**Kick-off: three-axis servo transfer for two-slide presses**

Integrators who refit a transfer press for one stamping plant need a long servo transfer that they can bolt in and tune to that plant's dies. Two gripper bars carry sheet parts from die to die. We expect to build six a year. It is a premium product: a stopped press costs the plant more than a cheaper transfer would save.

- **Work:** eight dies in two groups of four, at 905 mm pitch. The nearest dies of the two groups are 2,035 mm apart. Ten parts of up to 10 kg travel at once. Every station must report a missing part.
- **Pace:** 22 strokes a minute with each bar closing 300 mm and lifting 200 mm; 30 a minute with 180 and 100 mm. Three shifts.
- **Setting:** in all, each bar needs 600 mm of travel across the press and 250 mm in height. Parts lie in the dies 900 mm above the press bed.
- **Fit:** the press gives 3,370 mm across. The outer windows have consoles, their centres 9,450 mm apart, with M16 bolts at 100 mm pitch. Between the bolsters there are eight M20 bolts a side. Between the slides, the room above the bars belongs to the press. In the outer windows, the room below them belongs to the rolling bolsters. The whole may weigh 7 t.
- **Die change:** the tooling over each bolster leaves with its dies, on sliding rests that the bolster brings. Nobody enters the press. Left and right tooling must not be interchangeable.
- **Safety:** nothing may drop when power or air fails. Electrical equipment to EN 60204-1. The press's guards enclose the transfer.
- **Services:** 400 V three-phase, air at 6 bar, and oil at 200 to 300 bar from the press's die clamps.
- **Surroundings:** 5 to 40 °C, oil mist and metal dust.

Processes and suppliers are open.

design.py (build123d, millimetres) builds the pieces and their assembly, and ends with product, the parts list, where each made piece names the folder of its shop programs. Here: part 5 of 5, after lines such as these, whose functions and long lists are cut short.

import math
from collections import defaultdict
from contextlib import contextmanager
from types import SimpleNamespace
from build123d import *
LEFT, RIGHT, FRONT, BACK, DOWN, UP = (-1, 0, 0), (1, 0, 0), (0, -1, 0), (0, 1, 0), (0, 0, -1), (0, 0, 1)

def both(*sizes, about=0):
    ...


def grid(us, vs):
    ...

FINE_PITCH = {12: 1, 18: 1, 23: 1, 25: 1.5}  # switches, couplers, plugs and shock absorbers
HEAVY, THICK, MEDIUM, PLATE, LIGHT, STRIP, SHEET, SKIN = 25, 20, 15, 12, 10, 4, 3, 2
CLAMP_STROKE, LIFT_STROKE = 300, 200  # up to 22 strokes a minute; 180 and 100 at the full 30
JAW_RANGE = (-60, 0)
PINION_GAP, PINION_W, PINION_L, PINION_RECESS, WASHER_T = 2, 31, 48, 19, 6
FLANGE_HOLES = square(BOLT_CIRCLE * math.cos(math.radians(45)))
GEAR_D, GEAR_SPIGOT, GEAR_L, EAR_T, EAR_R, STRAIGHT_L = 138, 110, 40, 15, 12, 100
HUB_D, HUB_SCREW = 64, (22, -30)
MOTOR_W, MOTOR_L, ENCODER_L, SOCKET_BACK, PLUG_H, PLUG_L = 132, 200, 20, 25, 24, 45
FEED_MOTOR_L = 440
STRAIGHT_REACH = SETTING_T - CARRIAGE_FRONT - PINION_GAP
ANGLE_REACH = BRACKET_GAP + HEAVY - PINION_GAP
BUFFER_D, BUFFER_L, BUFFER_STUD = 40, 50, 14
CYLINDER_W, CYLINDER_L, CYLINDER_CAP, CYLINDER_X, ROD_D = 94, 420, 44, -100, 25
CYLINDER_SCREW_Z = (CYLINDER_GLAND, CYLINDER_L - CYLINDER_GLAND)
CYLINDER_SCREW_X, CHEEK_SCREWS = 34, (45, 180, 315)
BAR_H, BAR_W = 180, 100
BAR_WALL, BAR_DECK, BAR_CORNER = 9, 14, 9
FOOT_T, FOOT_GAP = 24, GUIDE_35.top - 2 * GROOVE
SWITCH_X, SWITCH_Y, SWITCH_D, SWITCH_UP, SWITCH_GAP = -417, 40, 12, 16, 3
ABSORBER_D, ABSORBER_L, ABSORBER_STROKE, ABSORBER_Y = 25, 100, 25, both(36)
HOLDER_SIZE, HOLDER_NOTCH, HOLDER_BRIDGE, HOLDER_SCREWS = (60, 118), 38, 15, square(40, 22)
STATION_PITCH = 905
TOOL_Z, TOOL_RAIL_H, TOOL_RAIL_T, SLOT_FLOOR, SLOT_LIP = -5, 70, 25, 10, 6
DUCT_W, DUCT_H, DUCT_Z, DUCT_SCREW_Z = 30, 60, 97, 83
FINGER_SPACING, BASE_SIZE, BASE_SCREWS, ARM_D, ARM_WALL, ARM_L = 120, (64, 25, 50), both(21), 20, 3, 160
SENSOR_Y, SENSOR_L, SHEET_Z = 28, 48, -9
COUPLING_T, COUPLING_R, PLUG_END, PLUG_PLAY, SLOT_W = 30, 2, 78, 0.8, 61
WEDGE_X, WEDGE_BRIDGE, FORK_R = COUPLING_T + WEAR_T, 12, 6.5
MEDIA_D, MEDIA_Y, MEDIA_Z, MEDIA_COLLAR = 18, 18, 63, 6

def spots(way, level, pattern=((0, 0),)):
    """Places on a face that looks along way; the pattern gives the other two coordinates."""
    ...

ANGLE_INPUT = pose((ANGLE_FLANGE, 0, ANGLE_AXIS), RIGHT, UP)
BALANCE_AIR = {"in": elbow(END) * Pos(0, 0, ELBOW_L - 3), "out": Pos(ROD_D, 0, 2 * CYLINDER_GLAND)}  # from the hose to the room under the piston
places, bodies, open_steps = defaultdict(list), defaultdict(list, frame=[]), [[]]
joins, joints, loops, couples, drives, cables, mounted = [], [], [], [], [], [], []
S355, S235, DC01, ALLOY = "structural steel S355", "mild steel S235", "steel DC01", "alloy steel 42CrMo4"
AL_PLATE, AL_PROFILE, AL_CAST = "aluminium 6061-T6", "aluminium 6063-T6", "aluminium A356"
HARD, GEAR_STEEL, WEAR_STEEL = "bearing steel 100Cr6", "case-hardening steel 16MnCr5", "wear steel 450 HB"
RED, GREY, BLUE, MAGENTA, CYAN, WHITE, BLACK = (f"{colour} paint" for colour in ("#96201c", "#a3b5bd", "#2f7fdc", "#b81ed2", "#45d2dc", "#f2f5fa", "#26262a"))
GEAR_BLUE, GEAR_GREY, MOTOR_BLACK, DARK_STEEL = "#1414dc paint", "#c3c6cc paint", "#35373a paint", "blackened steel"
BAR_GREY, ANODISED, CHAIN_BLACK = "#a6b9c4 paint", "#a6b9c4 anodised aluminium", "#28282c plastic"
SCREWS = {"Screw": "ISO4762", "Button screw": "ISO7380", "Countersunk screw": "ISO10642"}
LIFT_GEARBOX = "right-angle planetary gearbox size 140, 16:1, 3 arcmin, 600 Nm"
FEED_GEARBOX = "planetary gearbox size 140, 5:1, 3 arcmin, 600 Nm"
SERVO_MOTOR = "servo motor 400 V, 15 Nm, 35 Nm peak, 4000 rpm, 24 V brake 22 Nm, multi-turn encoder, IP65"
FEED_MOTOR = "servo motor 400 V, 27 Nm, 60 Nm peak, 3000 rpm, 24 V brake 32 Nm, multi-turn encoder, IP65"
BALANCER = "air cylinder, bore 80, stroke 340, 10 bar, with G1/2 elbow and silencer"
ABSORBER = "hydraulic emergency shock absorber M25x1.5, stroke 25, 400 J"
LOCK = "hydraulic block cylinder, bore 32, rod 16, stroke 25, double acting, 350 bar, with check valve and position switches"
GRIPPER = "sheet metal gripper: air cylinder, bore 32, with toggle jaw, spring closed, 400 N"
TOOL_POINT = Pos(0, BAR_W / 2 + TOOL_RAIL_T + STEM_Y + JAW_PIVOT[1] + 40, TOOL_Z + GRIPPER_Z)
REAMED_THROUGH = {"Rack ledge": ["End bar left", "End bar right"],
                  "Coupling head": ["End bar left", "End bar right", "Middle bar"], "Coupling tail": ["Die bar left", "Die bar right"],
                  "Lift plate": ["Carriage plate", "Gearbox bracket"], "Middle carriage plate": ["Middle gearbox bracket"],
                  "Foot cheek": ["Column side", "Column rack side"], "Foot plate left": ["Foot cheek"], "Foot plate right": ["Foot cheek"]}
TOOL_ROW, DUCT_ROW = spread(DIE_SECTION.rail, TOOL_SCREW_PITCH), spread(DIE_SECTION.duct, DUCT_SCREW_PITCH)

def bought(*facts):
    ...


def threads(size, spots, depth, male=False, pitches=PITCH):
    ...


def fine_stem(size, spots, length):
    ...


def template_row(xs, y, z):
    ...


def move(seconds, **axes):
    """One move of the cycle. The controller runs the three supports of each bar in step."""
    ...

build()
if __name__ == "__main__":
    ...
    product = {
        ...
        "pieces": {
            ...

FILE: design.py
            "Lift gear housing": bought(LIFT_GEARBOX, GEAR_STEEL, GEAR_BLUE, 4400),
            "Lift bevel housing": bought(LIFT_GEARBOX, AL_CAST, GEAR_GREY, 6000, threads(10, [ANGLE_INPUT * spot for spot in spots(UP, 0, FLANGE_HOLES)], 22)),
            "Lift bearing cap": bought(LIFT_GEARBOX, GEAR_STEEL, GEAR_BLUE, 200),
            "Lift output shaft": bought(LIFT_GEARBOX, GEAR_STEEL, "steel", 3000, threads(12, spots(DOWN, PINION_RECESS + 1 - ANGLE_REACH), 26)),
            "Lift input shaft": bought(LIFT_GEARBOX, GEAR_STEEL, "steel", 1400, threads(6, spots(BACK, -1, [HUB_SCREW]), 20)),
            "Feed gear housing": bought(FEED_GEARBOX, GEAR_STEEL, GEAR_BLUE, 4400),
            "Feed motor adapter": bought(FEED_GEARBOX, AL_CAST, GEAR_GREY, 2000, threads(10, spots(UP, STRAIGHT_L, FLANGE_HOLES), 22)),
            "Feed output shaft": bought(FEED_GEARBOX, GEAR_STEEL, "steel", 2500, threads(12, spots(DOWN, PINION_RECESS + 1 - STRAIGHT_REACH), 26)),
            "Feed input shaft": bought(FEED_GEARBOX, GEAR_STEEL, "steel", 1100, threads(6, spots(BACK, -1, [HUB_SCREW]), 20)),
            "Servo motor": bought(SERVO_MOTOR, AL_CAST, MOTOR_BLACK, 8500, fine_stem(23, spots(RIGHT, MOTOR_W / 2 + 10, [(0, MOTOR_L - SOCKET_BACK)]), 10)),
            "Servo rotor": bought(SERVO_MOTOR, "steel C45", "steel", 4800),
            "Feed motor": bought(FEED_MOTOR, AL_CAST, MOTOR_BLACK, 17000, fine_stem(23, spots(RIGHT, MOTOR_W / 2 + 10, [(0, FEED_MOTOR_L - SOCKET_BACK)]), 10)),
            "Feed rotor": bought(FEED_MOTOR, "steel C45", "steel", 10500),
            "Motor plug": bought("keyed angle plug M23 for power, brake and encoder, 630 V, 30 A and 60 A peak", "zinc", "nickel", 160, threads(23, spots(DOWN, 0), 11, pitches=FINE_PITCH)),
            **dict.fromkeys(("Balance cylinder", "Middle balance cylinder"),
                            bought(BALANCER, AL_PROFILE, ANODISED, 4300, threads(8, spots(FRONT, -CYLINDER_W / 2, grid(both(CYLINDER_SCREW_X), CYLINDER_SCREW_Z)), 18))),
            "Balance rod": bought(BALANCER, "steel C45", "chrome", 1900, threads(12, spots(DOWN, 0), 24)),
            "Conical seat": bought("hardened conical seat washer DIN 6319 D 23.2, greased", GEAR_STEEL, DARK_STEEL, 32),
            "Buffer": bought("polyurethane buffer 40 x 50, 95 Shore A, with M10 stud: 120 J and 14 kN at 17 squeeze", "TPU", "black rubber", 90, threads(10, spots(UP, 0), BUFFER_STUD, male=True)),
            "Shock absorber": bought(ABSORBER, "steel C45", DARK_STEEL, 290, fine_stem(ABSORBER_D, spots(UP, 0), HOLDER_SIZE[0])),
            "Absorber rod": bought(ABSORBER, "steel C45", "chrome", 30),
            "Reference switch": bought("inductive switch 24 V, M12x1, range 6 on any metal", "brass C360", "nickel", 45, fine_stem(SWITCH_D, spots(UP, 0), FOOT_T + FOOT_GAP - SWITCH_GAP)),
            "Clamp chain": bought("enclosed energy chain 222 x 50, R 160", "PA6-GF30", CHAIN_BLACK, 6200),
            "Lift chain": bought("enclosed energy chain 144 x 50, R 145", "PA6-GF30", CHAIN_BLACK, 2300),
            "Left feed chain": bought("enclosed energy chain 100 x 50, R 125", "PA6-GF30", CHAIN_BLACK, 2300),
            "Right feed chain": bought("enclosed energy chain 100 x 50, R 125", "PA6-GF30", CHAIN_BLACK, 2300),
            "Floor chain": bought("enclosed energy chain 166 x 55, R 140", "PA6-GF30", CHAIN_BLACK, 3900),
            "Head chain": bought("enclosed energy chain 72 x 40, R 115", "PA6-GF30", CHAIN_BLACK, 1400),
            "Beam socket": bought("coded modular bulkhead connector: three motor modules 690 V 40 A, earth, bus, switch, and ports for air, oil and lubricant", AL_CAST, GREY, 750),
            "Grommet": bought("split grommet for thirteen leads, with cord grip", "rubber NBR", "black rubber"),
            "Port grommet": bought("open grommet for a 25 hole", "rubber NBR", "grey rubber"),
            "Earth terminal": bought("crimped ring terminal DIN 46234 6-10", "copper", "tin"),
            "Floor socket": bought("coded modular connector: two motor modules 690 V 40 A, earth, bus, and ports for air, oil and lubricant", AL_CAST, BLACK, 600),
            "Station valve": bought("bus valve module 24 V 3 W, two 3/2 valves, three sensor inputs, spare ports plugged", AL_CAST, ANODISED, 260),
            "Distributor": bought("bus input box 24 V, four M8 sockets", "PBT-GF30", "#a9bcc9 plastic", 200),
            "Lock cylinder": bought(LOCK, ALLOY, DARK_STEEL, 820),
            "Lock rod": bought(LOCK, ALLOY, "chrome", 150, threads(10, spots(UP, WEDGE_BRIDGE), WEDGE_BRIDGE, male=True)),
            "Media coupler": bought("self-sealing docking coupler for air, bore 6, M18x1", "brass C360", "nickel", 70, fine_stem(MEDIA_D, spots(UP, COUPLING_T), COUPLING_T)),
            "Bus coupler": bought("docking connector with sprung ring contacts for 24 V 8 A and bus, M18x1", "brass C360", "nickel", 50, fine_stem(MEDIA_D, spots(UP, COUPLING_T), COUPLING_T)),
            "Cone bush": bought("hardened press-fit bush 16 x 26 x 16, DIN 179", HARD, "steel", 40),
            "Slot nut": bought("double T-slot nut 2 x M8, slot 14", "steel C45", "zinc steel", 90, threads(8, spots(BACK, -1, grid(BASE_SCREWS, [0])), 13)),
            "Swivel clamp": bought("tooling tube clamp 20 / 16 with its screws", AL_PLATE, ANODISED, 160),
            "Gripper": bought(GRIPPER, AL_PLATE, "#7f9bb3 paint", 520, threads(8, spots(RIGHT, 23, [(SENSOR_Y, 0)]), 12)),
            "Gripper jaw": bought(GRIPPER, GEAR_STEEL, DARK_STEEL, 100),
            "Part sensor": bought("inductive part sensor 24 V, 12 dia., on an M8 stalk", "stainless steel 303", "steel", 60, threads(8, spots(UP, 0), 10, male=True)),
            "Dowel": bought("ISO2338 16x50"),
            "Pin": bought("ISO2338 8x24"),
            "Diamond pin": bought("hardened diamond locating pin 8 x 28, straight, shank p6", HARD, "steel"),
            "Stop pin": bought("ISO2338 12x24"),
            "Stud pin": bought("ISO2338 8x80"),
            "Lock nut M5": bought("ISO7040 M5"),
            "Lock nut M6": bought("ISO7040 M6"),
            "Set screw": bought("ISO4026 M8x16"),
            "Code plug": bought("ISO4026 M10x10"),
            **{name: bought(name.replace(kind, standard)) for kind, standard in SCREWS.items() for name in places if name.startswith(kind)},
        },
        "bodies": bodies,
        "joins": joins,  # a dowel pin is listed with one of the two pieces that it sits in
        "tolerances": {
            "together": [[piece, mate] for piece, mates in REAMED_THROUGH.items() for mate in mates],
            "Die tool rail": {"features": template_row(TOOL_ROW, SLOT_FLOOR / 2, 0)},
            "Die duct": {"features": template_row(DUCT_ROW, (DUCT_W - SKIN) / 2, DUCT_SCREW_Z - DUCT_Z)},
            **dict.fromkeys(("Die bar left", "Die bar right"),
                            {"features": template_row(TOOL_ROW, (BAR_W - BAR_WALL) / 2, TOOL_Z) + template_row(DUCT_ROW, (BAR_WALL - BAR_W) / 2, DUCT_SCREW_Z)}),
        },
        "joints": joints,  # the six carriages have drives of their own, and the controller keeps each bar's three in step
        "loops": loops,
        "couples": couples,
        "drives": drives,  # twelve servo axes on the end units and four on the middle unit; jaws work by air and spring, wedges by oil
        "tools": [{"on": f"{piece}-{k + 1}", "at": list((place * TOOL_POINT).position), "payload_kg": 25}
                  for piece in ("Die bar left", "Die bar right") for k, place in enumerate(places[piece])],

        # The cabinet stands apart; its leads end at one socket for each carriage.
        # Rails: DC link 560 V from 400 V three-phase, 125 A fuse; 24 V 20 A for the brakes; 24 V 8 A for each bar's bus, each fused; air 6 bar.
        # Clamp and lift motors: one inverter each, 13 A rated and 30 A peak. Feed motors: one inverter each, 18 A rated and 39 A peak.
        # Each motor has one 14 mm hybrid cable: 4 x 2.5 mm2 with earth, a pair from the inverter's 2 A brake output, a pair for encoder and thermistor.
        # Each end beam, carriage and end column has an earth lead of its own; the bars and the middle columns carry 24 V only.
        # Station valves and input boxes: the 8 mm bus cable, from each support into its section and through the bus couplers into the die bars.
        # Part sensors and lock switches: 4 mm leads to the nearest station valve. Grippers: 4 mm hoses from it; without air they stay shut.
        # Reference switches: a 4 mm lead each to its feed inverter.
        # Locks: a twin hose through each support from the press's die clamp power pack, 200 bar to lock and 300 to release; its hand pump frees them without power.
        # Balance cylinders: a hose of 16 bore each from a 20 litre receiver with its own regulator at the cabinet, which keeps them within 0.4 bar at full speed.
        # A pressure switch there stops the transfer, and a lockable valve dumps the air before work on a lift.
        # Rail clamps of the lifts: a 6 mm hose each from a monitored valve of their own, which vents at every stop, open guard or power cut.
        # Rail clamps under the middle sections: a 4 mm hose each from a valve at the cabinet, which vents it for a bar change.
        # Felt wheels: a 4 mm line each from a metering oil pump at the cabinet, which the controller pulses by the distance run.
        # The press's guards enclose it all. Their two-channel stop circuit brakes all axes in step, takes off the torque, and drops brakes and rail clamps.
        # The inverters' safe position and speed limits trip it near the ends of travel: a bar then reaches its 800 J of absorbers with 500 J at most,
        # and a column or carriage its buffers with 120 J.
        "cables": cables,
        "order": open_steps[0],
        "show": [move(0.8, lift=-LIFT_STROKE, clamp=-CLAMP_STROKE), move(1.2, feed=-STATION_PITCH), move(0.7, clamp=0), move(0.3, jaws=JAW_RANGE[0]),
                 move(0.7, lift=0), move(1.2, feed=0), move(0.7, lift=-LIFT_STROKE), move(0.3, jaws=0), move(0.7, clamp=-CLAMP_STROKE)],
        "stands": False,
        "mounted": mounted,  # the end plates against the press's uprights, the floor trays on its bed
        "part_of": "transfer press",
        "spec": {"grams": 6100000, "volts": 400,
                 "flows": [{"of": "air", "bar": 6, **{mouth: list((places["Balance cylinder"][0] * place).position) for mouth, place in BALANCE_AIR.items()}}]},
    }
